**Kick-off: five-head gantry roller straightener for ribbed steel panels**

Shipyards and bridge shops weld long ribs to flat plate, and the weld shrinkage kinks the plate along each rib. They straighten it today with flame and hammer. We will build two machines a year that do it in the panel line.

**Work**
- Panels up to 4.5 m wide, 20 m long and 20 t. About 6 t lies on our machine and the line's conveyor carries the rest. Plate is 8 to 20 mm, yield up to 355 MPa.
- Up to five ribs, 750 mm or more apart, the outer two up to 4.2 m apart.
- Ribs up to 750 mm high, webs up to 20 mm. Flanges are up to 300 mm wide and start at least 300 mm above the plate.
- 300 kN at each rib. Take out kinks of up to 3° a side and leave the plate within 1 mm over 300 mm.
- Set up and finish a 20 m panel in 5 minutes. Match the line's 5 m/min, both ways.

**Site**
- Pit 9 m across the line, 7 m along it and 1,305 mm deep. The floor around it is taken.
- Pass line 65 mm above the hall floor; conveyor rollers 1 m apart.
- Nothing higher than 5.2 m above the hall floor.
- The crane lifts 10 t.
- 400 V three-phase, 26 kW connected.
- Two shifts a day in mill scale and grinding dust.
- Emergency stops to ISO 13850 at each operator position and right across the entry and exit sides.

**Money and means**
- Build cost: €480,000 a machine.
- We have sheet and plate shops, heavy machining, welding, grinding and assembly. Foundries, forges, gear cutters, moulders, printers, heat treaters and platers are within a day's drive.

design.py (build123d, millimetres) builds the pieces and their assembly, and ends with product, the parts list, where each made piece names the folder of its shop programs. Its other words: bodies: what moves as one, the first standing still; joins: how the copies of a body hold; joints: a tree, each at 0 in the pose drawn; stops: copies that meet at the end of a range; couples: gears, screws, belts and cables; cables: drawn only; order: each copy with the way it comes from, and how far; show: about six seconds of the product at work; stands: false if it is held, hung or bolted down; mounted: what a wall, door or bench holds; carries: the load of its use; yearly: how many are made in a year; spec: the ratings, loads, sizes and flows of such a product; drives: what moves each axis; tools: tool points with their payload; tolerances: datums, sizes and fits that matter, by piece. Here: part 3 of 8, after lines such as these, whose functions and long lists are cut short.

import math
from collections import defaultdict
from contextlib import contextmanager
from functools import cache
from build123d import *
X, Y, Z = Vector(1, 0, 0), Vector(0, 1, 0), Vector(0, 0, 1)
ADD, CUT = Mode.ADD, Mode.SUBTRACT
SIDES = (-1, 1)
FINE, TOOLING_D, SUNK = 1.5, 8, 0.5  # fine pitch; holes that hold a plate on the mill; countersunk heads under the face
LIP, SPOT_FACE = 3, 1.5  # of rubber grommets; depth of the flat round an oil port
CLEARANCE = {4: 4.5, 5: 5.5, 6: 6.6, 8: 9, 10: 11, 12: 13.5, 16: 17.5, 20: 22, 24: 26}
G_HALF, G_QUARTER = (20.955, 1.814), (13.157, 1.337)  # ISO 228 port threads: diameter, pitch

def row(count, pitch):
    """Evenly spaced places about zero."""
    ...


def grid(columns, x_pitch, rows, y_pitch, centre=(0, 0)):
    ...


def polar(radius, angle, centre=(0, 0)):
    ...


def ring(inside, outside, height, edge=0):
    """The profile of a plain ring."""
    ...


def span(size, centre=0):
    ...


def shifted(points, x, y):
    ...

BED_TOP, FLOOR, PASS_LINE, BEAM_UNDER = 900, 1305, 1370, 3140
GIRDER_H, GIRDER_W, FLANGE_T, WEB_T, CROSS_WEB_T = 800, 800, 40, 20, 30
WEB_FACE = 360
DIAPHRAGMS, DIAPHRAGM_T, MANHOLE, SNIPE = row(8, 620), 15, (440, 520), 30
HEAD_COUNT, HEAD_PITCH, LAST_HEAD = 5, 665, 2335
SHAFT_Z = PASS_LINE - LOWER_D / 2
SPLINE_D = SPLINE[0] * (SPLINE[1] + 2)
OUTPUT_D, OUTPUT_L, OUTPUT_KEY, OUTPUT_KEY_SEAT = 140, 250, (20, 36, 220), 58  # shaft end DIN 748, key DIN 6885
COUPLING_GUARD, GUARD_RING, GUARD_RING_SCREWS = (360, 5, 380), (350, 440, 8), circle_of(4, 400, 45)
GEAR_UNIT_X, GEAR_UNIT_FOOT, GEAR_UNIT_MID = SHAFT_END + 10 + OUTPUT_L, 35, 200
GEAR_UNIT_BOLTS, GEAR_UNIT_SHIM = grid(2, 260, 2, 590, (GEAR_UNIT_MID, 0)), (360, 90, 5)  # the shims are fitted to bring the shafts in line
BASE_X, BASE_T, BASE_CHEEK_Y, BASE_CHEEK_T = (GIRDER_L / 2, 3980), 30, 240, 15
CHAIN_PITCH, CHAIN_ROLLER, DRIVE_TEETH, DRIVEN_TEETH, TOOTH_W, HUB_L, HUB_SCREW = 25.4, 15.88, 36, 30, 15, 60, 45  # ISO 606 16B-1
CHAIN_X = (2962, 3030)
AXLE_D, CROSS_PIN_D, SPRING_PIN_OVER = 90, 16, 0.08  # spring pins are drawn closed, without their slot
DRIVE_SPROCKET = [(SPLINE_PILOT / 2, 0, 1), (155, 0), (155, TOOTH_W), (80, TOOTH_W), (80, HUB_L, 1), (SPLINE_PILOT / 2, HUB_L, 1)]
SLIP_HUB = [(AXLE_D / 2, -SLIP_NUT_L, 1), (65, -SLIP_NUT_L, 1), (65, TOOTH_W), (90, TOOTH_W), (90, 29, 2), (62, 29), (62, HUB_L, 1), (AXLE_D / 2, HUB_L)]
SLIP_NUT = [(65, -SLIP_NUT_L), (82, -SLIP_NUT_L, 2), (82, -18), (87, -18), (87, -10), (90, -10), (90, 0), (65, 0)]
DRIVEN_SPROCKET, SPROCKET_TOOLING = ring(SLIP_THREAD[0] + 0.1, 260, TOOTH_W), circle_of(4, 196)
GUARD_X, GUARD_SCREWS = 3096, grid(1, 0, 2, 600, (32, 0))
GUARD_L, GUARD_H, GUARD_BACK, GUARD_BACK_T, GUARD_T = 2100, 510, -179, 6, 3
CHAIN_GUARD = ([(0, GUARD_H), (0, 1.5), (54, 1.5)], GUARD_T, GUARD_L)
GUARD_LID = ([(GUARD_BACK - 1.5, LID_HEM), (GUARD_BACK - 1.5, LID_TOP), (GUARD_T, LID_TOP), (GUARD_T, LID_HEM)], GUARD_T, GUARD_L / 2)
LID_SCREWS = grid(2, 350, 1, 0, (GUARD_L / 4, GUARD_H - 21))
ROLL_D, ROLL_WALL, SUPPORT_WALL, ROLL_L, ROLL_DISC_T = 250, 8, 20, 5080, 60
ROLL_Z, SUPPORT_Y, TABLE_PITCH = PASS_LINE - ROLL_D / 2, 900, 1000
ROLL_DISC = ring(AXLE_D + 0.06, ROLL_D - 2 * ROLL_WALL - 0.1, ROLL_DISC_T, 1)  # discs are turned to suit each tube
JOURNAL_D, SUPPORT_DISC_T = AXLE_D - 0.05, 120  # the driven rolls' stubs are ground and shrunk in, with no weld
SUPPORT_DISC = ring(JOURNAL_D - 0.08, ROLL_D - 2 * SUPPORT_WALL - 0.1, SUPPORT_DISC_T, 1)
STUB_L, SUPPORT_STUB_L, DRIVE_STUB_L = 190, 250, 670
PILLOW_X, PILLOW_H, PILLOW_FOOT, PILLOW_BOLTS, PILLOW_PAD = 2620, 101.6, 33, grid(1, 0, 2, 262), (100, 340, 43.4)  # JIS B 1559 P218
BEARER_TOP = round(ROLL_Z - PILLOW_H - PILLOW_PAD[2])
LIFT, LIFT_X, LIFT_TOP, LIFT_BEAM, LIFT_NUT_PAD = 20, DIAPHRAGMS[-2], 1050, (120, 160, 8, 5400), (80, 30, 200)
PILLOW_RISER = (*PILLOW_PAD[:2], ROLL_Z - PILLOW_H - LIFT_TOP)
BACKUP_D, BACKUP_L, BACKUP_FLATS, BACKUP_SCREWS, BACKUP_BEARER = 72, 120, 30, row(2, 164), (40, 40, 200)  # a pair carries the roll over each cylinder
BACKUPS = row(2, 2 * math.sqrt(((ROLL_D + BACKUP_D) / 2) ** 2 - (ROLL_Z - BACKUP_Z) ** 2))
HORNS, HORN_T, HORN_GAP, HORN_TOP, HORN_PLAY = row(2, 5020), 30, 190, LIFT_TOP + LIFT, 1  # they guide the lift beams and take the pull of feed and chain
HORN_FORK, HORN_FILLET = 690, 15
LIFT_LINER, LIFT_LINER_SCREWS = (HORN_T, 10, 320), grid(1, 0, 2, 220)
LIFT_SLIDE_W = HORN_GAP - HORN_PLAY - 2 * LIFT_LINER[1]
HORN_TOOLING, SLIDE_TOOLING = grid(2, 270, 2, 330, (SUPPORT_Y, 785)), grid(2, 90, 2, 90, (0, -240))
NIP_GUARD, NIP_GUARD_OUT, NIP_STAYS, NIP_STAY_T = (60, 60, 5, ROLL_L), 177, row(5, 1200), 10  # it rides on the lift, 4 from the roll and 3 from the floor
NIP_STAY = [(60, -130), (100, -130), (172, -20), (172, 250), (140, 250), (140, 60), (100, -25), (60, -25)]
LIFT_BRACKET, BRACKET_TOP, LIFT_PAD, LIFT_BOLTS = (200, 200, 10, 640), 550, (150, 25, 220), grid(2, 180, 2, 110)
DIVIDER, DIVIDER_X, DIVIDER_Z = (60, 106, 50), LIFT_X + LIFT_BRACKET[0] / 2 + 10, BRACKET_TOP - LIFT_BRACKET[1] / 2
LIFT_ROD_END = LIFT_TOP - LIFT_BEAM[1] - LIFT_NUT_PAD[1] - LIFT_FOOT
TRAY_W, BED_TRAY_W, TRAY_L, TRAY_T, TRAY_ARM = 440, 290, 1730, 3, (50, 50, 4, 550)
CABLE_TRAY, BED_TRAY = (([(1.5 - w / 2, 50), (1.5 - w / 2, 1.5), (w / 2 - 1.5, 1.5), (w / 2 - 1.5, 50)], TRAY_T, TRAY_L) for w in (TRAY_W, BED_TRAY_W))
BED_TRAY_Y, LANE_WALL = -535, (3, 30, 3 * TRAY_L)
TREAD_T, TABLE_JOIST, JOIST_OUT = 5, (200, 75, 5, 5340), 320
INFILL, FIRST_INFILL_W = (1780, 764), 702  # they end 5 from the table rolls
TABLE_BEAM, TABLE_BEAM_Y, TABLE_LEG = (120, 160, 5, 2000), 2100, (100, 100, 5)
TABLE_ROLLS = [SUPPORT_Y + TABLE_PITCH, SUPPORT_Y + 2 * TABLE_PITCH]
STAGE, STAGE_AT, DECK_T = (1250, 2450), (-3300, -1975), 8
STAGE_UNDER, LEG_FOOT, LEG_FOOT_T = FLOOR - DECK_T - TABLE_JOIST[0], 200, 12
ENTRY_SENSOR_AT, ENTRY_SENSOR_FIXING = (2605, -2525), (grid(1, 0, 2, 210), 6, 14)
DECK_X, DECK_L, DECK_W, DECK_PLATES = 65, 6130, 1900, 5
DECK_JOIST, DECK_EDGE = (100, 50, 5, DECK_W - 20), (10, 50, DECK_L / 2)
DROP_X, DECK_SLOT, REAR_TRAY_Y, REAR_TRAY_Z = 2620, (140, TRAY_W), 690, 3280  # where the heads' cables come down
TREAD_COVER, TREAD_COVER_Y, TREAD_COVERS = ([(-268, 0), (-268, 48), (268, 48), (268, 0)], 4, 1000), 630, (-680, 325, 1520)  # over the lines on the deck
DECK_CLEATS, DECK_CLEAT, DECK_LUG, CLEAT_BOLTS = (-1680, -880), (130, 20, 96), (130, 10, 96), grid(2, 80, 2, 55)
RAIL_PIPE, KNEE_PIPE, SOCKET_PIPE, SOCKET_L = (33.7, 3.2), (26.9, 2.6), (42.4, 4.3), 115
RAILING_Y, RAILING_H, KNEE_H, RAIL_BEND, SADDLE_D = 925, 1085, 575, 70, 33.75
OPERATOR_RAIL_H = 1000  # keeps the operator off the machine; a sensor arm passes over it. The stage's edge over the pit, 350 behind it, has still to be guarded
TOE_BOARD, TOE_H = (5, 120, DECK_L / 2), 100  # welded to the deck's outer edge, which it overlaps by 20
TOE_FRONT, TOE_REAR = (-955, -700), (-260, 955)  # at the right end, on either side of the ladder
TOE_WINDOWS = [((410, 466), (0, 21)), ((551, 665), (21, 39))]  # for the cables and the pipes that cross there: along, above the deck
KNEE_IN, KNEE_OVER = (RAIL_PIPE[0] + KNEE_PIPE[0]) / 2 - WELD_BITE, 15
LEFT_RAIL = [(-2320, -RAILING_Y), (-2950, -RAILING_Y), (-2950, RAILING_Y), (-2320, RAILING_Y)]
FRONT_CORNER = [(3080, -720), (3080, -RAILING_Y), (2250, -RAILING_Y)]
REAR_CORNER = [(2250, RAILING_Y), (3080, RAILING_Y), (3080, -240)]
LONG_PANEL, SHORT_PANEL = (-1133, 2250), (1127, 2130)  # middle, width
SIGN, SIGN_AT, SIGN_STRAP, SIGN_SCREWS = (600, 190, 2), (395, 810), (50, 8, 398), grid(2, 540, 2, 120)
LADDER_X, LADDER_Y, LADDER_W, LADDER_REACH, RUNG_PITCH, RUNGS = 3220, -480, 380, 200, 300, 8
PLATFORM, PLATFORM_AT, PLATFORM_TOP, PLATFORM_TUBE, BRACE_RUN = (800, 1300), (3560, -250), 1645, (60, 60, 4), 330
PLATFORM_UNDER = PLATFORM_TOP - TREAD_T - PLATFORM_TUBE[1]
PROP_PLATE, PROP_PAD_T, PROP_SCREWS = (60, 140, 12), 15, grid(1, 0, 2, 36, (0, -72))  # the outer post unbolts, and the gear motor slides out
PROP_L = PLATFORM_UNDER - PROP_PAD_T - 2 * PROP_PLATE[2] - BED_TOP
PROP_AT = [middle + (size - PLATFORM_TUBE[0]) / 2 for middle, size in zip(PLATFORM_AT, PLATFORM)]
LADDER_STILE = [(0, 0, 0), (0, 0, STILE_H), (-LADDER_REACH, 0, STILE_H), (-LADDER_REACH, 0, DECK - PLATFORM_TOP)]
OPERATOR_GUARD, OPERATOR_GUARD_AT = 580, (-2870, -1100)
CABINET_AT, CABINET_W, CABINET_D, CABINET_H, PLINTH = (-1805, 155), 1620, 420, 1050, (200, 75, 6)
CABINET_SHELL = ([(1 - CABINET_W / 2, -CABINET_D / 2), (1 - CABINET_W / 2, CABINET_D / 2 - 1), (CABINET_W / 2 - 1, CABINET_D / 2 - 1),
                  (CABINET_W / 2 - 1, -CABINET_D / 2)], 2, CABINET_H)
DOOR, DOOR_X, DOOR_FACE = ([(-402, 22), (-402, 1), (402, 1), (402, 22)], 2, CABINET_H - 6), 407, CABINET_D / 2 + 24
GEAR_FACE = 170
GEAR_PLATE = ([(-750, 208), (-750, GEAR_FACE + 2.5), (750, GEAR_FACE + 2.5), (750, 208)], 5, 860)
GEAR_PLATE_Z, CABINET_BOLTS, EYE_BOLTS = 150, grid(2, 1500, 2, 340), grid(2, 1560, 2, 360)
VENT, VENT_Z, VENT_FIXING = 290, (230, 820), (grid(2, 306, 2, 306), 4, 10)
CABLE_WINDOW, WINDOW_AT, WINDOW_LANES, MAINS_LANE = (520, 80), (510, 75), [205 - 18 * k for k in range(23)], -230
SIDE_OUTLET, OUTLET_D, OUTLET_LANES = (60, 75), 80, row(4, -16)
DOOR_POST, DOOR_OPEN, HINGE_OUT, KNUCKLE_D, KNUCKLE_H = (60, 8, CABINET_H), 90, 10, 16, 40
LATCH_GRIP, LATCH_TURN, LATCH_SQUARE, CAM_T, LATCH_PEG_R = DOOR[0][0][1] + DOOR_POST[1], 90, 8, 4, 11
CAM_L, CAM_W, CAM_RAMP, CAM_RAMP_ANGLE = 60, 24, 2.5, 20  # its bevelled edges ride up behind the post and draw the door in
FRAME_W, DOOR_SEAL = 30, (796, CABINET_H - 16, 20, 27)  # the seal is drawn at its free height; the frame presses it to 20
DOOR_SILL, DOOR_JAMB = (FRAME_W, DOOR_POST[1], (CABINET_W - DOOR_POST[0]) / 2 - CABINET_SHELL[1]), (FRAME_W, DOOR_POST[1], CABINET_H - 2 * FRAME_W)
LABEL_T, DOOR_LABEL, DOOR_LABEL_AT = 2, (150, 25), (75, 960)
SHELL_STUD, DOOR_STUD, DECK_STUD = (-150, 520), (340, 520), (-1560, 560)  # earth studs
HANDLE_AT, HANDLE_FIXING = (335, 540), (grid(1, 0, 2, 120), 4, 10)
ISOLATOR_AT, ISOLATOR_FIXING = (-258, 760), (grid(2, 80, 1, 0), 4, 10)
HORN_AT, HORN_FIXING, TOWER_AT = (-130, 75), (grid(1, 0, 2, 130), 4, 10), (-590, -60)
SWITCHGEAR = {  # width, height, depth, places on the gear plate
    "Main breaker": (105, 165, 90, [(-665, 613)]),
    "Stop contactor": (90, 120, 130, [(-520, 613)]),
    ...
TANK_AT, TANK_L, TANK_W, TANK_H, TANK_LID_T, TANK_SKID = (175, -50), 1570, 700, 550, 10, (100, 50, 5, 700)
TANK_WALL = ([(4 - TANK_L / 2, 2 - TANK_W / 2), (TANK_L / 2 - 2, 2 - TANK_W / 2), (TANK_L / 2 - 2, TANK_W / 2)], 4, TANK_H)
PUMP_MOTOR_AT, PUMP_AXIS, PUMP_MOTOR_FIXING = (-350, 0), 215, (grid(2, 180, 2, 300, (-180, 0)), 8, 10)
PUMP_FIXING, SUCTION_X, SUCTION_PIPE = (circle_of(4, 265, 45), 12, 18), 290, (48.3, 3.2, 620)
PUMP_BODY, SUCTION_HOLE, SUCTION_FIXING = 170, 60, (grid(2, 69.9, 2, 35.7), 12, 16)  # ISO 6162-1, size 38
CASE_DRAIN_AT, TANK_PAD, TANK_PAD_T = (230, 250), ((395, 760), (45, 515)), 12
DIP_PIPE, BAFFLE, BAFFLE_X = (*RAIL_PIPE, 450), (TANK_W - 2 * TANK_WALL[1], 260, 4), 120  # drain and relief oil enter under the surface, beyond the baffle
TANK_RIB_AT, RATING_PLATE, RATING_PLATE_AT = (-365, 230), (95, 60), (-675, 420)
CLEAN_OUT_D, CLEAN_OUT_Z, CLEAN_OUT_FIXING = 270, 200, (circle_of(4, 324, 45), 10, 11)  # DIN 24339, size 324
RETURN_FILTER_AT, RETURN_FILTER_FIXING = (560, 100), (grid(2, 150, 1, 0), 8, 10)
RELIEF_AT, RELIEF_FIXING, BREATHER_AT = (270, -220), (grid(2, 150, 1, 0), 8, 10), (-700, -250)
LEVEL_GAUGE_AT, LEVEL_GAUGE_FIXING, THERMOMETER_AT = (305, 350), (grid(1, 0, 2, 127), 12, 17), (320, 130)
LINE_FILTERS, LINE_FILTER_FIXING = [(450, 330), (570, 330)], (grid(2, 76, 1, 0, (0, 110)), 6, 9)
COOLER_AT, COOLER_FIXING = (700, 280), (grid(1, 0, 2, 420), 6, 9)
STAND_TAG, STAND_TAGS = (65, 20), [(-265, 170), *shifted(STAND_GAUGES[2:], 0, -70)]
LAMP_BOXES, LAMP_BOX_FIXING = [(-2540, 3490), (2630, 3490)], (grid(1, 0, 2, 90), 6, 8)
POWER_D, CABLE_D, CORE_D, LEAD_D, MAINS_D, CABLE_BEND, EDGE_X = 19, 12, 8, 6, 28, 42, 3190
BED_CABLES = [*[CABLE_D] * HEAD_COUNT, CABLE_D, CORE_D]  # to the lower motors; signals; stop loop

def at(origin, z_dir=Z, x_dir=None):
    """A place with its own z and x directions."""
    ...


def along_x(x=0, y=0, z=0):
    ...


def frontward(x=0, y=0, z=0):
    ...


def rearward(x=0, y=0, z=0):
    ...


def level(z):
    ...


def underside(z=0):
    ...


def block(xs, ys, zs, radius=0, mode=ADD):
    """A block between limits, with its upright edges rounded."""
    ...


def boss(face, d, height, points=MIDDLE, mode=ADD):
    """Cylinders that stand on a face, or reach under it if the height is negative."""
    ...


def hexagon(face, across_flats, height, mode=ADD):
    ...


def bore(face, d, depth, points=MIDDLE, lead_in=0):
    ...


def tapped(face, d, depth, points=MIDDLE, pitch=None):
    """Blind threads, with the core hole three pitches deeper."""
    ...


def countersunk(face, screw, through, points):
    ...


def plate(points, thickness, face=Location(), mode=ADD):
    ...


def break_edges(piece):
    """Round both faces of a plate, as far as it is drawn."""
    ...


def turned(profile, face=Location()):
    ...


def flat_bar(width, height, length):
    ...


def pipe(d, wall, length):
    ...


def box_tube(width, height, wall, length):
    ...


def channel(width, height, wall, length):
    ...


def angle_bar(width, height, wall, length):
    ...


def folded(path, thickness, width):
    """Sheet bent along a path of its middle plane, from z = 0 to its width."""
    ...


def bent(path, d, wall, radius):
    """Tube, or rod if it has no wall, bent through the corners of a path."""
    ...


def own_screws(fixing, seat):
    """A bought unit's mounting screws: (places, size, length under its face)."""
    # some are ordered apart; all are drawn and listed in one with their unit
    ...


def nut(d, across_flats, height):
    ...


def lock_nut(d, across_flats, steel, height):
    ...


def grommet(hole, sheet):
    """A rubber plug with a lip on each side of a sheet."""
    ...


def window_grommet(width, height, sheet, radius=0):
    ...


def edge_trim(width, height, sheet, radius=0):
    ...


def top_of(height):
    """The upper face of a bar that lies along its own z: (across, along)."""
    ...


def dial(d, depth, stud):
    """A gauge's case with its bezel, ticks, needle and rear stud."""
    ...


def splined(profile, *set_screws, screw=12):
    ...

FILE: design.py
@cache
def make_feed_gear_motor():
    with BuildPart() as piece:
        foot = BED_TOP + GEAR_UNIT_SHIM[2] + GEAR_UNIT_FOOT - SHAFT_Z
        block(span(GEAR_UNIT_SHIM[0], GEAR_UNIT_MID), span(680), (foot - GEAR_UNIT_FOOT, foot), 20)
        bore(level(foot), CLEARANCE[24], GEAR_UNIT_FOOT, GEAR_UNIT_BOLTS)
        plate([(-250, foot), (250, foot), (250, 270, 120), (-250, 270, 120)], 380, along_x(10))
        boss(along_x(), 480, 10)
        turned([(0, 0), (175, 0), (175, 25), (100, 25), (100, 110), (150, 110), (150, 550), (162, 550), (162, 780, 25), (0, 780)], rearward(GEAR_UNIT_MID, 250, -30))
        block(span(160, GEAR_UNIT_MID), (420, 600), (100, 200), 10)  # terminal box
        boss(along_x(), 150.2, 300, mode=CUT)
        boss(along_x(), 10, 22, GUARD_RING_SCREWS, CUT)
    return piece.part


@cache
def make_feed_output():
    with BuildPart() as piece:
        turned([(0, -OUTPUT_L), (OUTPUT_D / 2, -OUTPUT_L, 2), (OUTPUT_D / 2, 0), (75, 0), (75, 300), (0, 300)])
        block((OUTPUT_KEY_SEAT, OUTPUT_D), span(OUTPUT_KEY[1]), span(OUTPUT_KEY[2], -OUTPUT_L / 2), mode=CUT)
    return piece.part


@cache
def make_output_key():
    with BuildPart() as piece:
        flat_bar(*OUTPUT_KEY)
    return piece.part


@cache
def make_gear_unit_shim():
    with BuildPart() as piece:
        length, width, thickness = GEAR_UNIT_SHIM
        block(span(length, GEAR_UNIT_MID), span(width), (0, thickness), 20)
        bore(level(thickness), CLEARANCE[24], thickness, [(x, 0) for x, _ in GEAR_UNIT_BOLTS[:2]])
    return piece.part


@cache
def make_coupling_guard():
    with BuildPart() as piece:
        pipe(*COUPLING_GUARD)
    return piece.part


@cache
def make_guard_ring():
    with BuildPart() as piece:
        turned(ring(*GUARD_RING))
        bore(level(GUARD_RING[2]), CLEARANCE[10], GUARD_RING[2], GUARD_RING_SCREWS)
    return piece.part


@cache
def make_drive_base():
    with BuildPart() as piece:
        block((0, BASE_X[1] - BASE_X[0]), span(GIRDER_W), (0, BASE_T))
        break_edges(piece)
        bore(level(BASE_T), 24, BASE_T, shifted(GEAR_UNIT_BOLTS, GEAR_UNIT_X - BASE_X[0], 0))
        bore(level(BASE_T), 8, BASE_T, shifted(GUARD_SCREWS, GUARD_X - BASE_X[0], 0))
        bore(level(BASE_T), 10, BASE_T, shifted(PROP_SCREWS, PROP_AT[0] - BASE_X[0], PROP_AT[1]))
    return piece.part


@cache
def make_base_cheek():
    with BuildPart() as piece:
        length, height = BASE_X[1] - BASE_X[0] - 20, BED_TOP - BASE_T
        block((0, length), (0, height), (0, BASE_CHEEK_T))
        block((200, length - 200), (200, height - 250), (0, BASE_CHEEK_T), 100, CUT)
        break_edges(piece)
    return piece.part


def pitch_radius(teeth):
    return CHAIN_PITCH / 2 / math.sin(math.pi / teeth)


def sprocket_outline(teeth):
    """Seats for the rollers, and flanks struck from the next roller."""
    radius, seat, step = pitch_radius(teeth), CHAIN_ROLLER / 2 + 0.15, 360 / teeth
    first, second, chord = (radius, 0), polar(radius, step), 90 + step / 2
    rising = [polar(CHAIN_PITCH - seat, chord + 180 + turn, second) for turn in (0, 13, 26)]
    falling = [polar(CHAIN_PITCH - seat, chord - turn, first) for turn in (26, 13, 0)]
    with BuildLine(mode=Mode.PRIVATE) as tooth:
        ThreePointArc(polar(seat, -chord, first), (radius - seat, 0), rising[0])
        ThreePointArc(*rising)
        Line(rising[-1], falling[0])
        ThreePointArc(*falling)
    return Face(Wire([edge.rotate(Axis.Z, k * step) for k in range(teeth) for edge in tooth.edges()]))


@cache
def make_drive_sprocket():
    with BuildPart() as piece:
        splined(DRIVE_SPROCKET, HUB_SCREW)
        extrude(sprocket_outline(DRIVE_TEETH), HUB_L, dir=Z, mode=Mode.INTERSECT)
    return piece.part


@cache
def make_driven_sprocket():
    with BuildPart() as piece:
        turned(DRIVEN_SPROCKET)
        extrude(sprocket_outline(DRIVEN_TEETH), TOOTH_W, dir=Z, mode=Mode.INTERSECT)
        bore(level(TOOTH_W), TOOLING_D, TOOTH_W, SPROCKET_TOOLING)  # hold it on the mill
    return piece.part


@cache
def make_slip_hub():
    with BuildPart() as piece:
        turned(SLIP_HUB)
        bore(along_x(100, 0, HUB_SCREW), CROSS_PIN_D, 200)
    return piece.part


@cache
def make_slip_nut():
    with BuildPart() as piece:
        turned(SLIP_NUT)  # its disc springs, pressure plate and lining are drawn in one with it
    return piece.part


@cache
def make_sprocket_pin():
    with BuildPart() as piece:
        pipe(CROSS_PIN_D + SPRING_PIN_OVER, 3, 120)
    return piece.part


CHAIN_CENTRES, CHAIN_RISE = math.hypot(SUPPORT_Y, ROLL_Z - SHAFT_Z), math.degrees(math.atan2(ROLL_Z - SHAFT_Z, SUPPORT_Y))


@cache
def make_roller_chain():
    with BuildPart() as piece:
        # the side plates are drawn as two bands
        big, small, far = pitch_radius(DRIVE_TEETH), pitch_radius(DRIVEN_TEETH), (CHAIN_CENTRES, 0)
        on_driver = [polar(big, 180 - CHAIN_RISE + angle) for angle in row(DRIVE_TEETH // 2 + 1, 360 / DRIVE_TEETH)]
        on_driven = [polar(small, -angle, far) for angle in row(DRIVEN_TEETH // 2 + 2, 360 / DRIVEN_TEETH)]
        rollers, links = on_driver + on_driven, int(CHAIN_CENTRES / CHAIN_PITCH)
        rollers += [[a + (b - a) * k / links for a, b in zip(on_driver[end], on_driven[end])] for end in (0, -1) for k in range(1, links)]
        with BuildSketch(Plane.XY.offset(-6), Plane.XY.offset(TOOTH_W + 1)):
            for reach, mode in ((10.5, ADD), (-10.5, CUT)):
                Circle(big + reach, mode=mode)
                with Locations(far):
                    Circle(small + reach, mode=mode)
                Polygon((0, -big - reach), (far[0], -small - reach), (far[0], small + reach), (0, big + reach), align=None, mode=mode)
        extrude(amount=5)
        boss(level(-1), CHAIN_ROLLER, TOOTH_W + 2, rollers)
    return piece.part


@cache
def make_chain_guard():
    with BuildPart() as piece:
        _, thickness, length = CHAIN_GUARD
        folded(*CHAIN_GUARD)
        bore(along_x(thickness, SHAFT_Z - BED_TOP, length / 2), SPLINE_D + 12, 2 * thickness)
        bore(frontward(z=length / 2), CLEARANCE[8], thickness, GUARD_SCREWS)
    return piece.part


@cache
def make_guard_back():
    with BuildPart() as piece:
        face = level(GUARD_BACK_T)
        block(span(GUARD_L), (0, GUARD_H), (0, GUARD_BACK_T))
        bore(face, SPLINE_D + 12, GUARD_BACK_T, [(0, SHAFT_Z - BED_TOP)])
        for side in SIDES:
            block(span(AXLE_D + 20, side * SUPPORT_Y), (ROLL_Z - BED_TOP - LIFT - AXLE_D / 2 - 6, 2 * GUARD_H), (0, GUARD_BACK_T), AXLE_D / 2, CUT)
            bore(face, 6, GUARD_BACK_T, [(side * y, z) for y, z in LID_SCREWS])
    return piece.part


@cache
def make_guard_lid():
    with BuildPart() as piece:
        folded(*GUARD_LID)
        bore(at((GUARD_BACK - GUARD_T, 0, 0), -X, Z), 7, GUARD_T, LID_SCREWS)
    return piece.part


@cache
def make_guard_end():
    with BuildPart() as piece:
        (left, _), (_, top), (right, _), _ = GUARD_LID[0]
        block((left - GUARD_T / 2, right + GUARD_T / 2), (0, top + GUARD_T / 2), (0, GUARD_T), 6)
    return piece.part


# ---------------------------------------------------------------- support rollers and tables


@cache
def make_roll_tube():
    with BuildPart() as piece:
        pipe(ROLL_D, ROLL_WALL, ROLL_L)
    return piece.part


@cache
def make_roll_disc():
    with BuildPart() as piece:
        turned(ROLL_DISC)
    return piece.part


@cache
def make_support_tube():
    with BuildPart() as piece:
        pipe(ROLL_D, SUPPORT_WALL, ROLL_L)
    return piece.part


@cache
def make_support_disc():
    with BuildPart() as piece:
        turned(SUPPORT_DISC)
    return piece.part


@cache
def make_roll_stub():
    with BuildPart() as piece:
        boss(level(0), AXLE_D, STUB_L)
    return piece.part


@cache
def make_support_stub():
    with BuildPart() as piece:
        boss(level(0), JOURNAL_D, SUPPORT_STUB_L)
    return piece.part


@cache
def make_drive_stub():
    with BuildPart() as piece:
        boss(level(0), JOURNAL_D, DRIVE_STUB_L)
        bore(along_x(AXLE_D / 2), CROSS_PIN_D, AXLE_D, [(0, x + HUB_SCREW - ROLL_L / 2 + SUPPORT_DISC_T) for x in CHAIN_X])
    return piece.part


@cache
def make_pillow_block():
    with BuildPart() as piece:
        block(span(88), span(327), (-PILLOW_H, PILLOW_FOOT - PILLOW_H), 12)
        boss(along_x(-28), 192, 56)
        block(span(56), span(170), (-PILLOW_H, -30))
        bore(along_x(50), 112.2, 100)
        for _, y in PILLOW_BOLTS:
            block(span(27), span(45, y), (-PILLOW_H, 0), 13, CUT)
    return piece.part


@cache
def make_pillow_insert():
    with BuildPart() as piece:
        pipe(112, (112 - AXLE_D) / 2, 96)
    return piece.part


@cache
def make_pillow_pad():
    with BuildPart() as piece:
        flat_bar(*PILLOW_PAD)
        bore(level(PILLOW_PAD[2] / 2), 24, PILLOW_PAD[2], PILLOW_BOLTS)
    return piece.part


@cache
def make_pillow_riser():
    with BuildPart() as piece:
        flat_bar(*PILLOW_RISER)
        tapped(level(PILLOW_RISER[2] / 2), 24, 45, PILLOW_BOLTS)
    return piece.part


@cache
def make_back_up_roller():
    with BuildPart() as piece:
        # shell and axle drawn as one
        Cylinder(20, BACKUP_L + 2 * BACKUP_BEARER[0])
        Box(40, BACKUP_FLATS, 2 * BACKUP_L, mode=Mode.INTERSECT)
        turned(ring(0, BACKUP_D, BACKUP_L, 2), level(-BACKUP_L / 2))
        bore(top_of(BACKUP_FLATS), CLEARANCE[12], BACKUP_FLATS, [(0, x) for x in BACKUP_SCREWS])
    return piece.part


@cache
def make_back_up_bearer():
    with BuildPart() as piece:
        flat_bar(*BACKUP_BEARER)
        bore(top_of(BACKUP_BEARER[1]), 12, BACKUP_BEARER[1], [(0, y) for y in BACKUPS])
    return piece.part


@cache
def make_lift_horn():
    with BuildPart() as piece:
        near, far = span(HORN_GAP, SUPPORT_Y)
        plate([(WEB_FACE, 320), (1000, 470), (1115, HORN_FORK), (far + 60, HORN_TOP), (far, HORN_TOP), (far, HORN_FORK, HORN_FILLET),
               (near, HORN_FORK, HORN_FILLET), (near, HORN_TOP), (near - 60, HORN_TOP), (690, BRACKET_TOP), (WEB_FACE, BRACKET_TOP)], HORN_T)
        bore(level(HORN_T), TOOLING_D, HORN_T, HORN_TOOLING)  # hold it on the mill
    return piece.part


@cache
def make_lift_slide():
    with BuildPart() as piece:
        width, height, wall, _ = LIFT_BEAM
        block(span(LIFT_SLIDE_W), (-LIFT_LINER[2], 0), (0, HORN_T))
        block(span(width + 0.1), span(2 * height), (0, HORN_T), 2 * wall, CUT)
        bore(level(HORN_T), TOOLING_D, HORN_T, SLIDE_TOOLING)  # hold it on the mill
        for side in SIDES:
            tapped(at((side * LIFT_SLIDE_W / 2, -LIFT_LINER[2] / 2, HORN_T / 2), X * side, Z), 8, 14, LIFT_LINER_SCREWS)
    return piece.part


@cache
def make_lift_liner():
    with BuildPart() as piece:
        flat_bar(*LIFT_LINER)
        countersunk(top_of(LIFT_LINER[1]), 8, LIFT_LINER[1], LIFT_LINER_SCREWS)
    return piece.part


@cache
def make_nip_guard():
    with BuildPart() as piece:
        angle_bar(*NIP_GUARD)
    return piece.part


@cache
def make_nip_stay():
    with BuildPart() as piece:
        plate(NIP_STAY, NIP_STAY_T)
    return piece.part

@cache
def make_lift_beam():
    with BuildPart() as piece:
        box_tube(*LIFT_BEAM)
    return piece.part


@cache
def make_lift_rod_pad():
    with BuildPart() as piece:
        flat_bar(*LIFT_NUT_PAD)
        bore(top_of(LIFT_NUT_PAD[1]), 24, LIFT_NUT_PAD[1])
    return piece.part


@cache
def make_lift_bracket():
    with BuildPart() as piece:
        box_tube(*LIFT_BRACKET)
    return piece.part


@cache
def make_lift_foot_pad():
    with BuildPart() as piece:
        flat_bar(*LIFT_PAD)
        bore(top_of(LIFT_PAD[1]), 12, LIFT_PAD[1], [(y, x) for x, y in LIFT_BOLTS])
    return piece.part


@cache
def make_lift_cylinder():
    with BuildPart() as piece:
        block(span(LIFT_PAD[2]), span(LIFT_PAD[0]), (0, 25), 10)
        boss(level(0), 130, 235)
        bore(level(25), CLEARANCE[12], 25, LIFT_BOLTS)
        bore(level(235), 56.1, 120)
        bore(level(120 + LIFT), 80, 40 + 2 * LIFT)
    return piece.part


@cache
def make_lift_rod():
    with BuildPart() as piece:
        turned([(0, 80), (39.95, 80), (39.95, 120), (28, 120), (28, LIFT_ROD_END), (12, LIFT_ROD_END), (12, LIFT_ROD_END + 26), (0, LIFT_ROD_END + 26)])
    return piece.part


@cache
def make_flow_divider():
    with BuildPart() as piece:
        width, height, depth = DIVIDER
        block(span(width), span(height), (0, depth), 4)
        own_screws(LAMP_BOX_FIXING, depth)
    return piece.part


@cache
def make_tray_arm():
    with BuildPart() as piece:
        box_tube(*TRAY_ARM)
    return piece.part


@cache
def make_cable_tray():
    with BuildPart() as piece:
        folded(*CABLE_TRAY)
    return piece.part


@cache
def make_bed_tray():
    with BuildPart() as piece:
        folded(*BED_TRAY)
    return piece.part


@cache
def make_lane_wall():
    with BuildPart() as piece:
        flat_bar(*LANE_WALL)
    return piece.part


@cache
def make_table_beam():
    with BuildPart() as piece:
        box_tube(*TABLE_BEAM)
    return piece.part


@cache
def make_table_leg():
    with BuildPart() as piece:
        box_tube(*TABLE_LEG, BEARER_TOP - TABLE_BEAM[1] - LEG_FOOT_T)
    return piece.part


@cache
def make_leg_foot():
    with BuildPart() as piece:
        block(span(LEG_FOOT), span(LEG_FOOT), (0, LEG_FOOT_T), 10)
        bore(level(LEG_FOOT_T), 18, LEG_FOOT_T, grid(2, 145, 2, 145))  # for M16 anchors
    return piece.part


@cache
def make_table_joist():
    with BuildPart() as piece:
        channel(*TABLE_JOIST)
    return piece.part


@cache
def make_infill_plate():
    with BuildPart() as piece:
        block(span(INFILL[0]), span(INFILL[1]), (0, TREAD_T))
    return piece.part


@cache
def make_first_infill():
    with BuildPart() as piece:
        block(span(INFILL[0]), span(FIRST_INFILL_W), (0, TREAD_T))
    return piece.part


@cache
def make_sensor_infill():
    with BuildPart() as piece:
        seat = Pos(ENTRY_SENSOR_AT[0] - INFILL[0], ENTRY_SENSOR_AT[1] + TABLE_ROLLS[1] - TABLE_PITCH / 2, TREAD_T)
        block(span(INFILL[0]), span(INFILL[1]), (0, TREAD_T))
        bore(seat, CLEARANCE[6], TREAD_T, ENTRY_SENSOR_FIXING[0])
        bore(seat, 24, TREAD_T)
    return piece.part


@cache
def make_entry_sensor():
    with BuildPart() as piece:
        block(span(120), span(240), (0, 4))
        block(span(120), span(180), (0, 230), 4)
        block((-61, -20), span(150), (30, 215), mode=CUT)
        own_screws(ENTRY_SENSOR_FIXING, 4)
    return piece.part


@cache
def make_stage_plate():
    with BuildPart() as piece:
        block(span(STAGE[0]), span(STAGE[1]), (0, DECK_T))
        break_edges(piece)
    return piece.part


@cache
def make_stage_joist():
    with BuildPart() as piece:
        channel(*TABLE_JOIST[:3], STAGE[1])
    return piece.part


@cache
def make_stage_leg():
    with BuildPart() as piece:
        box_tube(*TABLE_LEG, STAGE_UNDER - LEG_FOOT_T)
    return piece.part


# ---------------------------------------------------------------- deck, railings and ladder


def hoop(plan, height=RAILING_H):
    """The path of a top rail that comes down to the floor at both ends."""
    return [(*plan[0], 0), *[(x, y, height) for x, y in plan], (*plan[-1], 0)]


def straight(width):
    return [(width / 2, 0), (-width / 2, 0)]


def knee(plan):
    """The path of the knee rail that runs inside the posts of a corner."""
    points = [Vector(p) for p in plan]
    ways = [(b - a).normalized() for a, b in zip(points, points[1:])]
    inward = [way.cross(Z) * KNEE_IN for way in ways]
    offsets = [inward[0] - ways[0] * KNEE_OVER, *[a + b for a, b in zip(inward, inward[1:])], inward[-1] + ways[-1] * KNEE_OVER]
    return [tuple(p + offset) for p, offset in zip(points, offsets)]


def mitre(length, angle_at_start, angle_at_end):
    """Cuts both ends of a bar that is drawn over length, at 0 or 45 degrees."""
    for side, angle in zip(SIDES, (angle_at_start, angle_at_end)):
        split(bisect_by=Plane((0, 0, side * length / 2), z_dir=(side * math.tan(math.radians(angle)), 0, -side)))


@cache
def make_deck_joist():
    with BuildPart() as piece:
        channel(*DECK_JOIST)
    return piece.part


@cache
def make_deck_edge():
    with BuildPart() as piece:
        flat_bar(*DECK_EDGE)
    return piece.part


@cache
def make_deck_plate():
    with BuildPart() as piece:
        block(span(DECK_L / DECK_PLATES), span(DECK_W), (0, DECK_T))
    return piece.part


@cache
def make_deck_end_plate():
    with BuildPart() as piece:
        width = DECK_L / DECK_PLATES
        block(span(width), span(DECK_W), (0, DECK_T))
        block(span(DECK_SLOT[0], DROP_X - DECK_X - (DECK_L - width) / 2), span(DECK_SLOT[1], REAR_TRAY_Y), (0, DECK_T), 10, CUT)
        break_edges(piece)
    return piece.part


@cache
def make_deck_grommet():
    with BuildPart() as piece:
        edge_trim(*DECK_SLOT, DECK_T, 10)
    return piece.part


@cache
def make_tread_cover():
    with BuildPart() as piece:
        folded(*TREAD_COVER)
    return piece.part


@cache
def make_deck_cleat():
    with BuildPart() as piece:
        flat_bar(*DECK_CLEAT)
        bore(top_of(DECK_CLEAT[1]), 12, DECK_CLEAT[1], shifted(CLEAT_BOLTS, 0, (DECK_JOIST[0] - DECK_CLEAT[2]) / 2))
    return piece.part


@cache
def make_deck_lug():
    with BuildPart() as piece:
        flat_bar(*DECK_LUG)
        bore(top_of(DECK_LUG[1]), CLEARANCE[12], DECK_LUG[1], shifted(CLEAT_BOLTS, 0, (DECK_LUG[2] - DECK_JOIST[0]) / 2))
    return piece.part


@cache
def make_rail_socket():
    with BuildPart() as piece:
        pipe(*SOCKET_PIPE, SOCKET_L)
    return piece.part


@cache
def make_rail_post():
    with BuildPart() as piece:
        d, wall = RAIL_PIPE
        turned(ring(d - 2 * wall, d, RAILING_H - 8))
        bore(along_x(d, 0, RAILING_H), SADDLE_D, 2 * d)  # saddle for the top rail
    return piece.part


@cache
def make_long_railing():
    with BuildPart() as piece:
        bent(hoop(straight(LONG_PANEL[1])), *RAIL_PIPE, RAIL_BEND)
    return piece.part


@cache
def make_short_railing():
    with BuildPart() as piece:
        bent(hoop(straight(SHORT_PANEL[1])), *RAIL_PIPE, RAIL_BEND)
    return piece.part


@cache
def make_left_railing():
    with BuildPart() as piece:
        bent(hoop(LEFT_RAIL), *RAIL_PIPE, RAIL_BEND)
    return piece.part


@cache
def make_front_corner_railing():
    with BuildPart() as piece:
        bent(hoop(FRONT_CORNER), *RAIL_PIPE, RAIL_BEND)
    return piece.part


@cache
def make_rear_corner_railing():
    with BuildPart() as piece:
        bent(hoop(REAR_CORNER), *RAIL_PIPE, RAIL_BEND)
    return piece.part


@cache
def make_operator_railing():
    with BuildPart() as piece:
        bent(hoop(straight(OPERATOR_GUARD), OPERATOR_RAIL_H), *RAIL_PIPE, RAIL_BEND)
    return piece.part


@cache
def make_long_knee_rail():
    with BuildPart() as piece:
        pipe(*KNEE_PIPE, LONG_PANEL[1] + 2 * KNEE_OVER)
    return piece.part


@cache
def make_short_knee_rail():
    with BuildPart() as piece:
        pipe(*KNEE_PIPE, SHORT_PANEL[1] + 2 * KNEE_OVER)
    return piece.part


@cache
def make_operator_knee_rail():
    with BuildPart() as piece:
        pipe(*KNEE_PIPE, OPERATOR_GUARD + 2 * KNEE_OVER)
    return piece.part


@cache
def make_left_knee_rail():
    with BuildPart() as piece:
        bent(knee(LEFT_RAIL), *KNEE_PIPE, RAIL_BEND)
    return piece.part


@cache
def make_front_corner_knee_rail():
    with BuildPart() as piece:
        bent(knee(FRONT_CORNER), *KNEE_PIPE, RAIL_BEND)
    return piece.part


@cache
def make_rear_corner_knee_rail():
    with BuildPart() as piece:
        bent(knee(REAR_CORNER), *KNEE_PIPE, RAIL_BEND)
    return piece.part


@cache
def make_toe_board():
    with BuildPart() as piece:
        flat_bar(*TOE_BOARD)
    return piece.part


@cache
def make_left_toe_board():
    with BuildPart() as piece:
        flat_bar(*TOE_BOARD[:2], DECK_W + 2 * TOE_BOARD[0])
    return piece.part


@cache
def make_front_toe_board():
    with BuildPart() as piece:
        flat_bar(*TOE_BOARD[:2], TOE_FRONT[1] - TOE_FRONT[0])
    return piece.part


@cache
def make_rear_toe_board():
    with BuildPart() as piece:
        (thickness, height, _), (start, end) = TOE_BOARD, TOE_REAR
        flat_bar(thickness, height, end - start)
        for along, above in TOE_WINDOWS:
            block(span(2 * thickness), [z - TOE_H + height / 2 for z in above], [y - (start + end) / 2 for y in along], mode=CUT)
    return piece.part


@cache
def make_tube_plug():
    with BuildPart() as piece:
        d, wall = KNEE_PIPE
        turned([(0, -12), (d / 2 - wall + 0.6, -12, 1), (d / 2 - wall + 0.6, 0), (d / 2, 0), (d / 2, 4, 2), (0, 4)])
    return piece.part


@cache
def make_sign_strap():
    with BuildPart() as piece:
        flat_bar(*SIGN_STRAP)
        middle = KNEE_H + KNEE_PIPE[0] / 2 + SIGN_STRAP[2] / 2
        bore(top_of(SIGN_STRAP[1]), 5, SIGN_STRAP[1], [(0, SIGN_AT[1] + z - middle) for _, z in SIGN_SCREWS[::2]])
    return piece.part


@cache
def make_sign_board():
    with BuildPart() as piece:
        block(span(SIGN[0]), span(SIGN[1]), (0, SIGN[2]), 15)
        bore(level(SIGN[2]), 7, SIGN[2], SIGN_SCREWS)
    return piece.part


@cache
def make_ladder_stile():
    with BuildPart() as piece:
        bent(LADDER_STILE, *RAIL_PIPE, RAIL_BEND)
    return piece.part


@cache
def make_ladder_rung():
    with BuildPart() as piece:
        pipe(*KNEE_PIPE, LADDER_W - 24)
        bore(along_x(SADDLE_D), SADDLE_D, 2 * SADDLE_D, grid(1, 0, 2, LADDER_W))  # saddles for the stiles
    return piece.part


@cache
def make_platform_side():
    with BuildPart() as piece:
        box_tube(*PLATFORM_TUBE, PLATFORM[1] - 2 * PLATFORM_TUBE[0])
    return piece.part


@cache
def make_platform_end():
    with BuildPart() as piece:
        box_tube(*PLATFORM_TUBE, PLATFORM[0])
    return piece.part


@cache
def make_platform_leg():
    with BuildPart() as piece:
        box_tube(*PLATFORM_TUBE, PLATFORM_UNDER - LEG_FOOT_T)
    return piece.part


@cache
def make_platform_post():
    with BuildPart() as piece:
        box_tube(*PLATFORM_TUBE, PLATFORM_UNDER - BED_TOP)
    return piece.part


@cache
def make_platform_prop():
    with BuildPart() as piece:
        box_tube(*PLATFORM_TUBE, PROP_L)
    return piece.part


def prop_plate(thickness, hole):
    width, length, _ = PROP_PLATE
    block(span(width), (width / 2 - length, width / 2), (0, thickness))
    bore(level(thickness), hole, thickness, PROP_SCREWS)


@cache
def make_prop_plate():
    with BuildPart() as piece:
        prop_plate(PROP_PLATE[2], CLEARANCE[10])
    return piece.part


@cache
def make_prop_pad():
    with BuildPart() as piece:
        prop_plate(PROP_PAD_T, 10)
    return piece.part


@cache
def make_platform_brace():
    with BuildPart() as piece:
        box_tube(*PLATFORM_TUBE, 2 * BRACE_RUN)
        mitre(BRACE_RUN * math.sqrt(2), 45, -45)
    return piece.part


@cache
def make_platform_plate():
    with BuildPart() as piece:
        block(span(PLATFORM[0]), span(PLATFORM[1]), (0, TREAD_T), 10)
        break_edges(piece)
    return piece.part


# ---------------------------------------------------------------- control cabinet


@cache
def make_plinth_rail():
    with BuildPart() as piece:
        channel(*PLINTH, CABINET_W)
        bore(along_x(PLINTH[0] / 2), 10, PLINTH[2], [(CABINET_D / 2 + y, x) for x, y in CABINET_BOLTS[:2]])
    return piece.part


@cache
def make_cabinet_floor():
    with BuildPart() as piece:
        block(span(CABINET_W), (-DOOR_FACE, CABINET_D / 2), (0, TREAD_T), 4)
        bore(level(TREAD_T), 10, TREAD_T, CABINET_BOLTS)
    return piece.part


@cache
def make_cabinet_roof():
    with BuildPart() as piece:
        block(span(CABINET_W), (-DOOR_FACE, CABINET_D / 2), (0, TREAD_T), 4)
        break_edges(piece)
        bore(level(TREAD_T), CLEARANCE[12], TREAD_T, EYE_BOLTS)
        bore(level(TREAD_T), 21, TREAD_T, [TOWER_AT])
    return piece.part


@cache
def make_cabinet_shell():
    with BuildPart() as piece:
        folded(*CABINET_SHELL)
        block(span(CABLE_WINDOW[0], WINDOW_AT[0]), span(10, CABINET_D / 2), span(CABLE_WINDOW[1], WINDOW_AT[1]), mode=CUT)
        for z in VENT_Z:
            block(span(10, CABINET_W / 2), span(VENT), span(VENT, z), mode=CUT)
            bore(along_x(CABINET_W / 2, 0, z), CLEARANCE[4], 10, VENT_FIXING[0])
        left_wall = along_x(5 - CABINET_W / 2)
        bore(along_x(CABINET_W / 2), 6, CABINET_W, [SHELL_STUD])
        bore(left_wall, OUTLET_D, 10, [SIDE_OUTLET])
        bore(left_wall, 14, 10, [HORN_AT])
        bore(left_wall, CLEARANCE[4], 10, shifted(HORN_FIXING[0], *HORN_AT))
    return piece.part


@cache
def make_rear_grommet():
    with BuildPart() as piece:
        window_grommet(*CABLE_WINDOW, CABINET_SHELL[1])
        sizes = [MAINS_D, *[CABLE_D, POWER_D] * 2, LEAD_D, *BED_CABLES, *[CABLE_D] * 2 * HEAD_COUNT, CORE_D]
        for x, d in zip([MAINS_LANE, *WINDOW_LANES], sizes):
            bore(level(LIP), d, 10, [(-x, 0)])
    return piece.part


@cache
def make_side_grommet():
    with BuildPart() as piece:
        grommet(OUTLET_D, CABINET_SHELL[1])
        for y, d in zip(OUTLET_LANES, [*[CABLE_D] * 3, LEAD_D]):
            bore(level(LIP), d, 10, [(-y, 0)])
    return piece.part


@cache
def make_door_post():
    with BuildPart() as piece:
        flat_bar(*DOOR_POST)
    return piece.part


@cache
def make_door_sill():
    with BuildPart() as piece:
        flat_bar(*DOOR_SILL)
    return piece.part


@cache
def make_door_jamb():
    with BuildPart() as piece:
        flat_bar(*DOOR_JAMB)
    return piece.part


@cache
def make_door_seal():
    with BuildPart() as piece:
        width, height, band, thickness = DOOR_SEAL
        block(span(width), span(height), (0, thickness), band + 5)
        block(span(width - 2 * band), span(height - 2 * band), (0, thickness), 5, CUT)
    return piece.part


def label(width, height):
    block(span(width), span(height), (0, LABEL_T), 3)


@cache
def make_door_label():
    with BuildPart() as piece:
        label(*DOOR_LABEL)
    return piece.part


@cache
def make_rating_plate():
    with BuildPart() as piece:
        label(*RATING_PLATE)
    return piece.part


@cache
def make_stand_tag():
    with BuildPart() as piece:
        label(*STAND_TAG)
    return piece.part


def door(handle_x):
    folded(*DOOR)
    bore(frontward(handle_x, 0, HANDLE_AT[1]), CLEARANCE[4], DOOR[1], HANDLE_FIXING[0])
    bore(frontward(handle_x, 0, HANDLE_AT[1]), 20.5, DOOR[1])
    bore(frontward(-math.copysign(DOOR_STUD[0], handle_x), 0, DOOR_STUD[1]), 6, DOOR[1])


@cache
def make_left_door():
    with BuildPart() as piece:
        door(HANDLE_AT[0])
        bore(frontward(), CLEARANCE[4], DOOR[1], shifted(ISOLATOR_FIXING[0], *ISOLATOR_AT))
        bore(frontward(), 24, DOOR[1], [ISOLATOR_AT])
    return piece.part


@cache
def make_right_door():
    with BuildPart() as piece:
        door(-HANDLE_AT[0])
    return piece.part


@cache
def make_hinge_frame_leaf():
    with BuildPart() as piece:
        block((0, 5), (1, 25), span(100))
        block((HINGE_OUT + 4, HINGE_OUT + 16), (-5, 3), span(100))  # the open door's stop
        boss(Pos(HINGE_OUT, 0, -50), KNUCKLE_D, 100)
        bore(Pos(HINGE_OUT, 0, KNUCKLE_H / 2 + 0.1), KNUCKLE_D + 0.6, KNUCKLE_H + 0.2)
        boss(Pos(HINGE_OUT, 0, -50), 8, 100)
    return piece.part


@cache
def make_hinge_door_leaf():
    with BuildPart() as piece:
        block((0, 5), (-18, -1), span(KNUCKLE_H))
        boss(Pos(HINGE_OUT, 0, -KNUCKLE_H / 2), KNUCKLE_D, KNUCKLE_H)
        bore(Pos(HINGE_OUT, 0, KNUCKLE_H / 2), 8.1, KNUCKLE_H)
    return piece.part


@cache
def make_latch_housing():
    with BuildPart() as piece:
        block(span(34), span(140), (0, 5), 8)
        boss(level(0), 20, 0.2 - LATCH_GRIP)
        bore(level(5), 12.1, 5 + LATCH_GRIP)
        with BuildSketch(Plane.XY.offset(5)):
            SlotArc(CenterArc((0, 0), LATCH_PEG_R, 90, LATCH_TURN, mode=Mode.PRIVATE), 4.1)
        extrude(amount=-3, mode=CUT)
        own_screws(HANDLE_FIXING, 5)
    return piece.part


@cache
def make_latch_handle():
    with BuildPart() as piece:
        block(span(18), span(96), (5, 16), 6)
        boss(level(5), 4, -2.5, [(0, LATCH_PEG_R)])
        boss(level(5), 12, -5 - LATCH_GRIP)
        block(span(LATCH_SQUARE), span(LATCH_SQUARE), (0.5 - LATCH_GRIP - CAM_T, 0), 1)
        bore(underside(-LATCH_GRIP - CAM_T), 5, 12)
    return piece.part


@cache
def make_latch_cam():
    with BuildPart() as piece:
        edge, land = CAM_W / 2, CAM_W / 2 - CAM_RAMP / math.tan(math.radians(CAM_RAMP_ANGLE))
        block((-edge, CAM_L), span(CAM_W), (0, CAM_T), 11)
        for side in SIDES:
            plate([(side * land, 0), (side * edge, 0), (side * edge, CAM_RAMP)], edge + CAM_L, along_x(-edge), CUT)
        block(span(LATCH_SQUARE + 0.2), span(LATCH_SQUARE + 0.2), (0, CAM_T), mode=CUT)
    return piece.part


@cache
def make_cam_washer():
    with BuildPart() as piece:
        turned(ring(5.3, 15, 2))
    return piece.part


@cache
def make_earth_boss():
    with BuildPart() as piece:
        boss(level(0), 50, 30)
        hexagon(level(30), 16, 12)
        boss(level(30), 10, 20)
    return piece.part


@cache
def make_earth_stud():
    with BuildPart() as piece:
        boss(level(0), 6, 16)
    return piece.part


@cache
def make_earth_lug():
    with BuildPart() as piece:
        turned(ring(6.4, 14, 2))
    return piece.part


@cache
def make_lock_nut_m4():
    with BuildPart() as piece:
        lock_nut(4, 7, 3.2, 5)
    return piece.part


@cache
def make_lock_nut_m6():
    with BuildPart() as piece:
        lock_nut(6, 10, 5.2, 7)
    return piece.part


@cache
def make_lock_nut_m8():
    with BuildPart() as piece:
        lock_nut(8, 13, 6.8, 9.2)
    return piece.part


@cache
def make_nut_m12():
    with BuildPart() as piece:
        nut(12, 18, 10.8)
    return piece.part


@cache
def make_thin_nut_m12():
    with BuildPart() as piece:
        nut(12, 18, 6)
    return piece.part


@cache
def make_isolator_handle():
    with BuildPart() as piece:
        block(span(104), span(104), (0, 14), 8)
        boss(level(14), 60, 12)
        block(span(20), (-30, 48), (26, 48), 6)
        boss(level(0), 22, -20)  # takes the end of the breaker's shaft as the door shuts
        own_screws(ISOLATOR_FIXING, 14)
    return piece.part


@cache
def make_eye_bolt():
    with BuildPart() as piece:
        boss(level(0), 12, -20)
        boss(level(0), 30, 10)
        with Locations(frontward(z=30)):
            Torus(21, 6)
    return piece.part


@cache
def make_signal_tower():
    with BuildPart() as piece:
        boss(level(0), 20, -18)
        boss(level(0), 26, 210)
        boss(level(210), 56, 320)
        for z, height in ((210, 195), (409, 38), (451, 38), (493, 44)):
            boss(level(z), 62, height)
    return piece.part


@cache
def make_horn():
    with BuildPart() as piece:
        block(span(30), span(146), (0, 3), 4)
        block(span(110), span(112), (0, 135), 8)
        bore(along_x(55, 0, 70), 84, 25, lead_in=8)
        own_screws(HORN_FIXING, 3)
    return piece.part


def louvre(depth):
    block(span(VENT + 34), span(VENT + 34), (0, 8), 6)
    block(span(VENT - 2), span(VENT - 2), (-depth, 0))
    with Locations(*grid(1, 0, 12, 22)):
        Box(VENT - 30, 11, 2 * depth, mode=CUT)
    own_screws(VENT_FIXING, 8)


@cache
def make_cabinet_fan():
    with BuildPart() as piece:
        louvre(50)
    return piece.part


@cache
def make_cabinet_vent():
    with BuildPart() as piece:
        louvre(20)
    return piece.part


def gear_fixing(name):
    return grid(1, 0, 2, SWITCHGEAR[name][1] + 20), 5, 8


def switchgear(name, modules=1):
    """A device for the gear plate: its case, terminal steps and fixing lugs."""
    width, height, depth, _ = SWITCHGEAR[name]
    block(span(24), span(height + 36), (0, 3), 4)
    block(span(width), span(height), (0, 0.7 * depth))
    for x in row(modules, width / modules):
        block(span(width / modules - 4, x), span(0.7 * height), (0, depth))
    own_screws(gear_fixing(name), 3)


@cache
def make_gear_plate():
    with BuildPart() as piece:
        folded(*GEAR_PLATE)
        holes = [hole for name, (*_, places) in SWITCHGEAR.items() for place in places for hole in shifted(gear_fixing(name)[0], *place)]
        bore(frontward(y=GEAR_FACE), 5, GEAR_PLATE[1], holes)
    return piece.part


@cache
def make_main_breaker():
    with BuildPart() as piece:
        switchgear("Main breaker")
        boss(level(0), 10, DOOR_FACE + GEAR_FACE - 20)
    return piece.part


@cache
def make_stop_contactor():
    with BuildPart() as piece:
        switchgear("Stop contactor", 2)
    return piece.part


@cache
def make_branch_breakers():
    with BuildPart() as piece:
        switchgear("Branch breakers", 2)
    return piece.part


@cache
def make_lamp_breaker():
    with BuildPart() as piece:
        switchgear("Lamp breaker")
    return piece.part


@cache
def make_pump_starter():
    with BuildPart() as piece:
        switchgear("Pump starter")
    return piece.part


@cache
def make_feed_inverter():
    with BuildPart() as piece:
        switchgear("Feed inverter")
    return piece.part


@cache
def make_power_supply():
    with BuildPart() as piece:
        switchgear("Power supply")
    return piece.part


@cache
def make_safety_relay():
    with BuildPart() as piece:
        switchgear("Safety relay")
    return piece.part


@cache
def make_controller():
    with BuildPart() as piece:
        switchgear("Controller", 10)
    return piece.part


@cache
def make_traverse_inverter():
    with BuildPart() as piece:
        switchgear("Traverse inverter")
    return piece.part


@cache
def make_terminal_rail():
    with BuildPart() as piece:
        switchgear("Terminal rail", 8)
    return piece.part


# ---------------------------------------------------------------- hydraulic unit


@cache
def make_tank_skid():
    with BuildPart() as piece:
        channel(*TANK_SKID)
    return piece.part


@cache
def make_tank_floor():
    with BuildPart() as piece:
        block(span(TANK_L + 20), span(TANK_W + 20), (0, TREAD_T), 10)
    return piece.part


@cache
def make_tank_front():
    with BuildPart() as piece:
        folded(*TANK_WALL)
        bore(frontward(y=-TANK_W / 2), 12.5, TANK_WALL[1], [THERMOMETER_AT, *shifted(LEVEL_GAUGE_FIXING[0], *LEVEL_GAUGE_AT)])
    return piece.part


@cache
def make_tank_pad():
    with BuildPart() as piece:
        block(*TANK_PAD, (0, TANK_PAD_T), 15)  # takes the screws, so that no hole passes the wall
        fixings = [(COOLER_FIXING, COOLER_AT), *[(LINE_FILTER_FIXING, place) for place in LINE_FILTERS]]
        bore(level(TANK_PAD_T), 6, TANK_PAD_T, [hole for fixing, place in fixings for hole in shifted(fixing[0], *place)])
    return piece.part


@cache
def make_tank_back():
    with BuildPart() as piece:
        folded(*TANK_WALL)
        bore(frontward(0, -TANK_W / 2, CLEAN_OUT_Z), CLEAN_OUT_D, TANK_WALL[1])
    return piece.part


@cache
def make_clean_out_ring():
    with BuildPart() as piece:
        turned(ring(CLEAN_OUT_D + 12, 364, TANK_PAD_T))  # welded inside and out
        bore(level(TANK_PAD_T), 10, TANK_PAD_T, CLEAN_OUT_FIXING[0])
    return piece.part


@cache
def make_clean_out_cover():
    with BuildPart() as piece:
        turned([(0, 0), (175, 0), (175, 19, 2), (145, 19), (130, 30), (0, 30)])
        hexagon(Pos(0, -110, 30), 27, 12)
        own_screws(CLEAN_OUT_FIXING, 19)
    return piece.part


@cache
def make_tank_top():
    with BuildPart() as piece:
        face = level(TANK_LID_T)
        block(span(TANK_L + 30), span(TANK_W + 30), (0, TANK_LID_T), 15)
        break_edges(piece)
        fixings = [(PUMP_MOTOR_FIXING, PUMP_MOTOR_AT), (RETURN_FILTER_FIXING, RETURN_FILTER_AT), (RELIEF_FIXING, RELIEF_AT)]
        bore(face, 8, TANK_LID_T, [hole for fixing, place in fixings for hole in shifted(fixing[0], *place)])
        bore(face, G_HALF[0], TANK_LID_T, [CASE_DRAIN_AT])
        bore(face, SUCTION_HOLE, TANK_LID_T, shifted([PUMP_MOTOR_AT], SUCTION_X, 0))
        bore(face, 104, TANK_LID_T, [RETURN_FILTER_AT])
        bore(face, 25, TANK_LID_T, [RELIEF_AT])
        bore(face, 20, TANK_LID_T, [BREATHER_AT])
    return piece.part


@cache
def make_dip_pipe():
    with BuildPart() as piece:
        pipe(*DIP_PIPE)
    return piece.part


@cache
def make_tank_baffle():
    with BuildPart() as piece:
        half, height, thickness = BAFFLE[0] / 2, *BAFFLE[1:]
        plate([(SNIPE - half, 0), (half - SNIPE, 0), (half, SNIPE), (half, height), (-half, height), (-half, SNIPE)], thickness)
    return piece.part


@cache
def make_suction_pipe():
    with BuildPart() as piece:
        pipe(*SUCTION_PIPE)
    return piece.part


@cache
def make_suction_flange():
    with BuildPart() as piece:
        block(span(94), span(76), (0, 25), 12)
        bore(level(25), 38, 25)
        bore(level(25), SUCTION_PIPE[0] + 0.6, 15)
        own_screws(SUCTION_FIXING, 25)
    return piece.part


@cache
def make_suction_grommet():
    with BuildPart() as piece:
        grommet(SUCTION_HOLE, TANK_LID_T)
        bore(level(LIP), SUCTION_PIPE[0] - 1.6, TANK_LID_T + 2 * LIP)
    return piece.part


@cache
def make_pump_motor():
    with BuildPart() as piece:
        shaft = along_x(z=PUMP_AXIS)
        block((-300, -60), span(340), (0, 15), 8)
        block((-290, -70), span(200), (15, 130))
        turned([(0, -420), (138, -420, 25), (138, -310), (122, -310), (122, -25), (150, -25), (150, 0), (19, 0), (19, 80), (0, 80)], shaft)
        with Locations(*[shaft * level(-180) * Rot(0, 0, angle) for angle in range(0, 180, 20)]):
            Box(272, 6, 250)  # cooling fins
        block((-230, -110), (-190, -110), span(110, PUMP_AXIS), 8)  # terminal box
        bore(shaft, 12, 25, PUMP_FIXING[0])
        own_screws(PUMP_MOTOR_FIXING, 15)
    return piece.part


@cache
def make_piston_pump():
    with BuildPart() as piece:
        turned([(19.05, 0), (150, 0), (150, 18), (115, 18), (105, 200), (0, 200), (0, 85), (19.05, 85)])
        block(span(PUMP_BODY), span(PUMP_BODY), (200, 370), 25)
        boss(at((0, PUMP_BODY / 2, 320), Y), 60, 70)
        bore(frontward(0, -PUMP_BODY / 2, SUCTION_X), 38, 30)
        bore(frontward(0, -PUMP_BODY / 2, SUCTION_X), 12, 20, SUCTION_FIXING[0])
        own_screws(PUMP_FIXING, 18)
    return piece.part


@cache
def make_return_filter():
    with BuildPart() as piece:
        block(span(180), span(130), (0, 14), 40)
        turned([(0, -400), (50, -400, 15), (50, 14), (62, 14), (62, 110, 10), (0, 110)])
        hexagon(level(110), 32, 18)
        own_screws(RETURN_FILTER_FIXING, 14)
    return piece.part


@cache
def make_relief_block():
    with BuildPart() as piece:
        block(span(180), span(100), (0, 20), 5)
        block(span(120), span(100), (20, 130))
        boss(along_x(-110, 0, 155), 52, 220)
        boss(frontward(0, -50, 80), 36, 60)
        own_screws(RELIEF_FIXING, 20)
    return piece.part


@cache
def make_breather():
    with BuildPart() as piece:
        turned([(0, -10), (10, -10), (10, 0), (20, 0), (20, 50), (42, 50), (42, 110, 10), (0, 110)])
    return piece.part


@cache
def make_level_gauge():
    with BuildPart() as piece:
        block(span(38), span(195), (0, 22), 12)
        block(span(16), span(100), (17, 22), 6, CUT)
        own_screws(LEVEL_GAUGE_FIXING, 22)
    return piece.part


@cache
def make_small_gauge():
    with BuildPart() as piece:
        dial(85, 32, 12)
    return piece.part


@cache
def make_line_filter():
    with BuildPart() as piece:
        block(span(96), (80, 140), (0, 90), 4)
        boss(frontward(0, 80, 48), 72, 300)
        hexagon(frontward(0, -220, 48), 30, 20)
        own_screws(LINE_FILTER_FIXING, 90)
    return piece.part
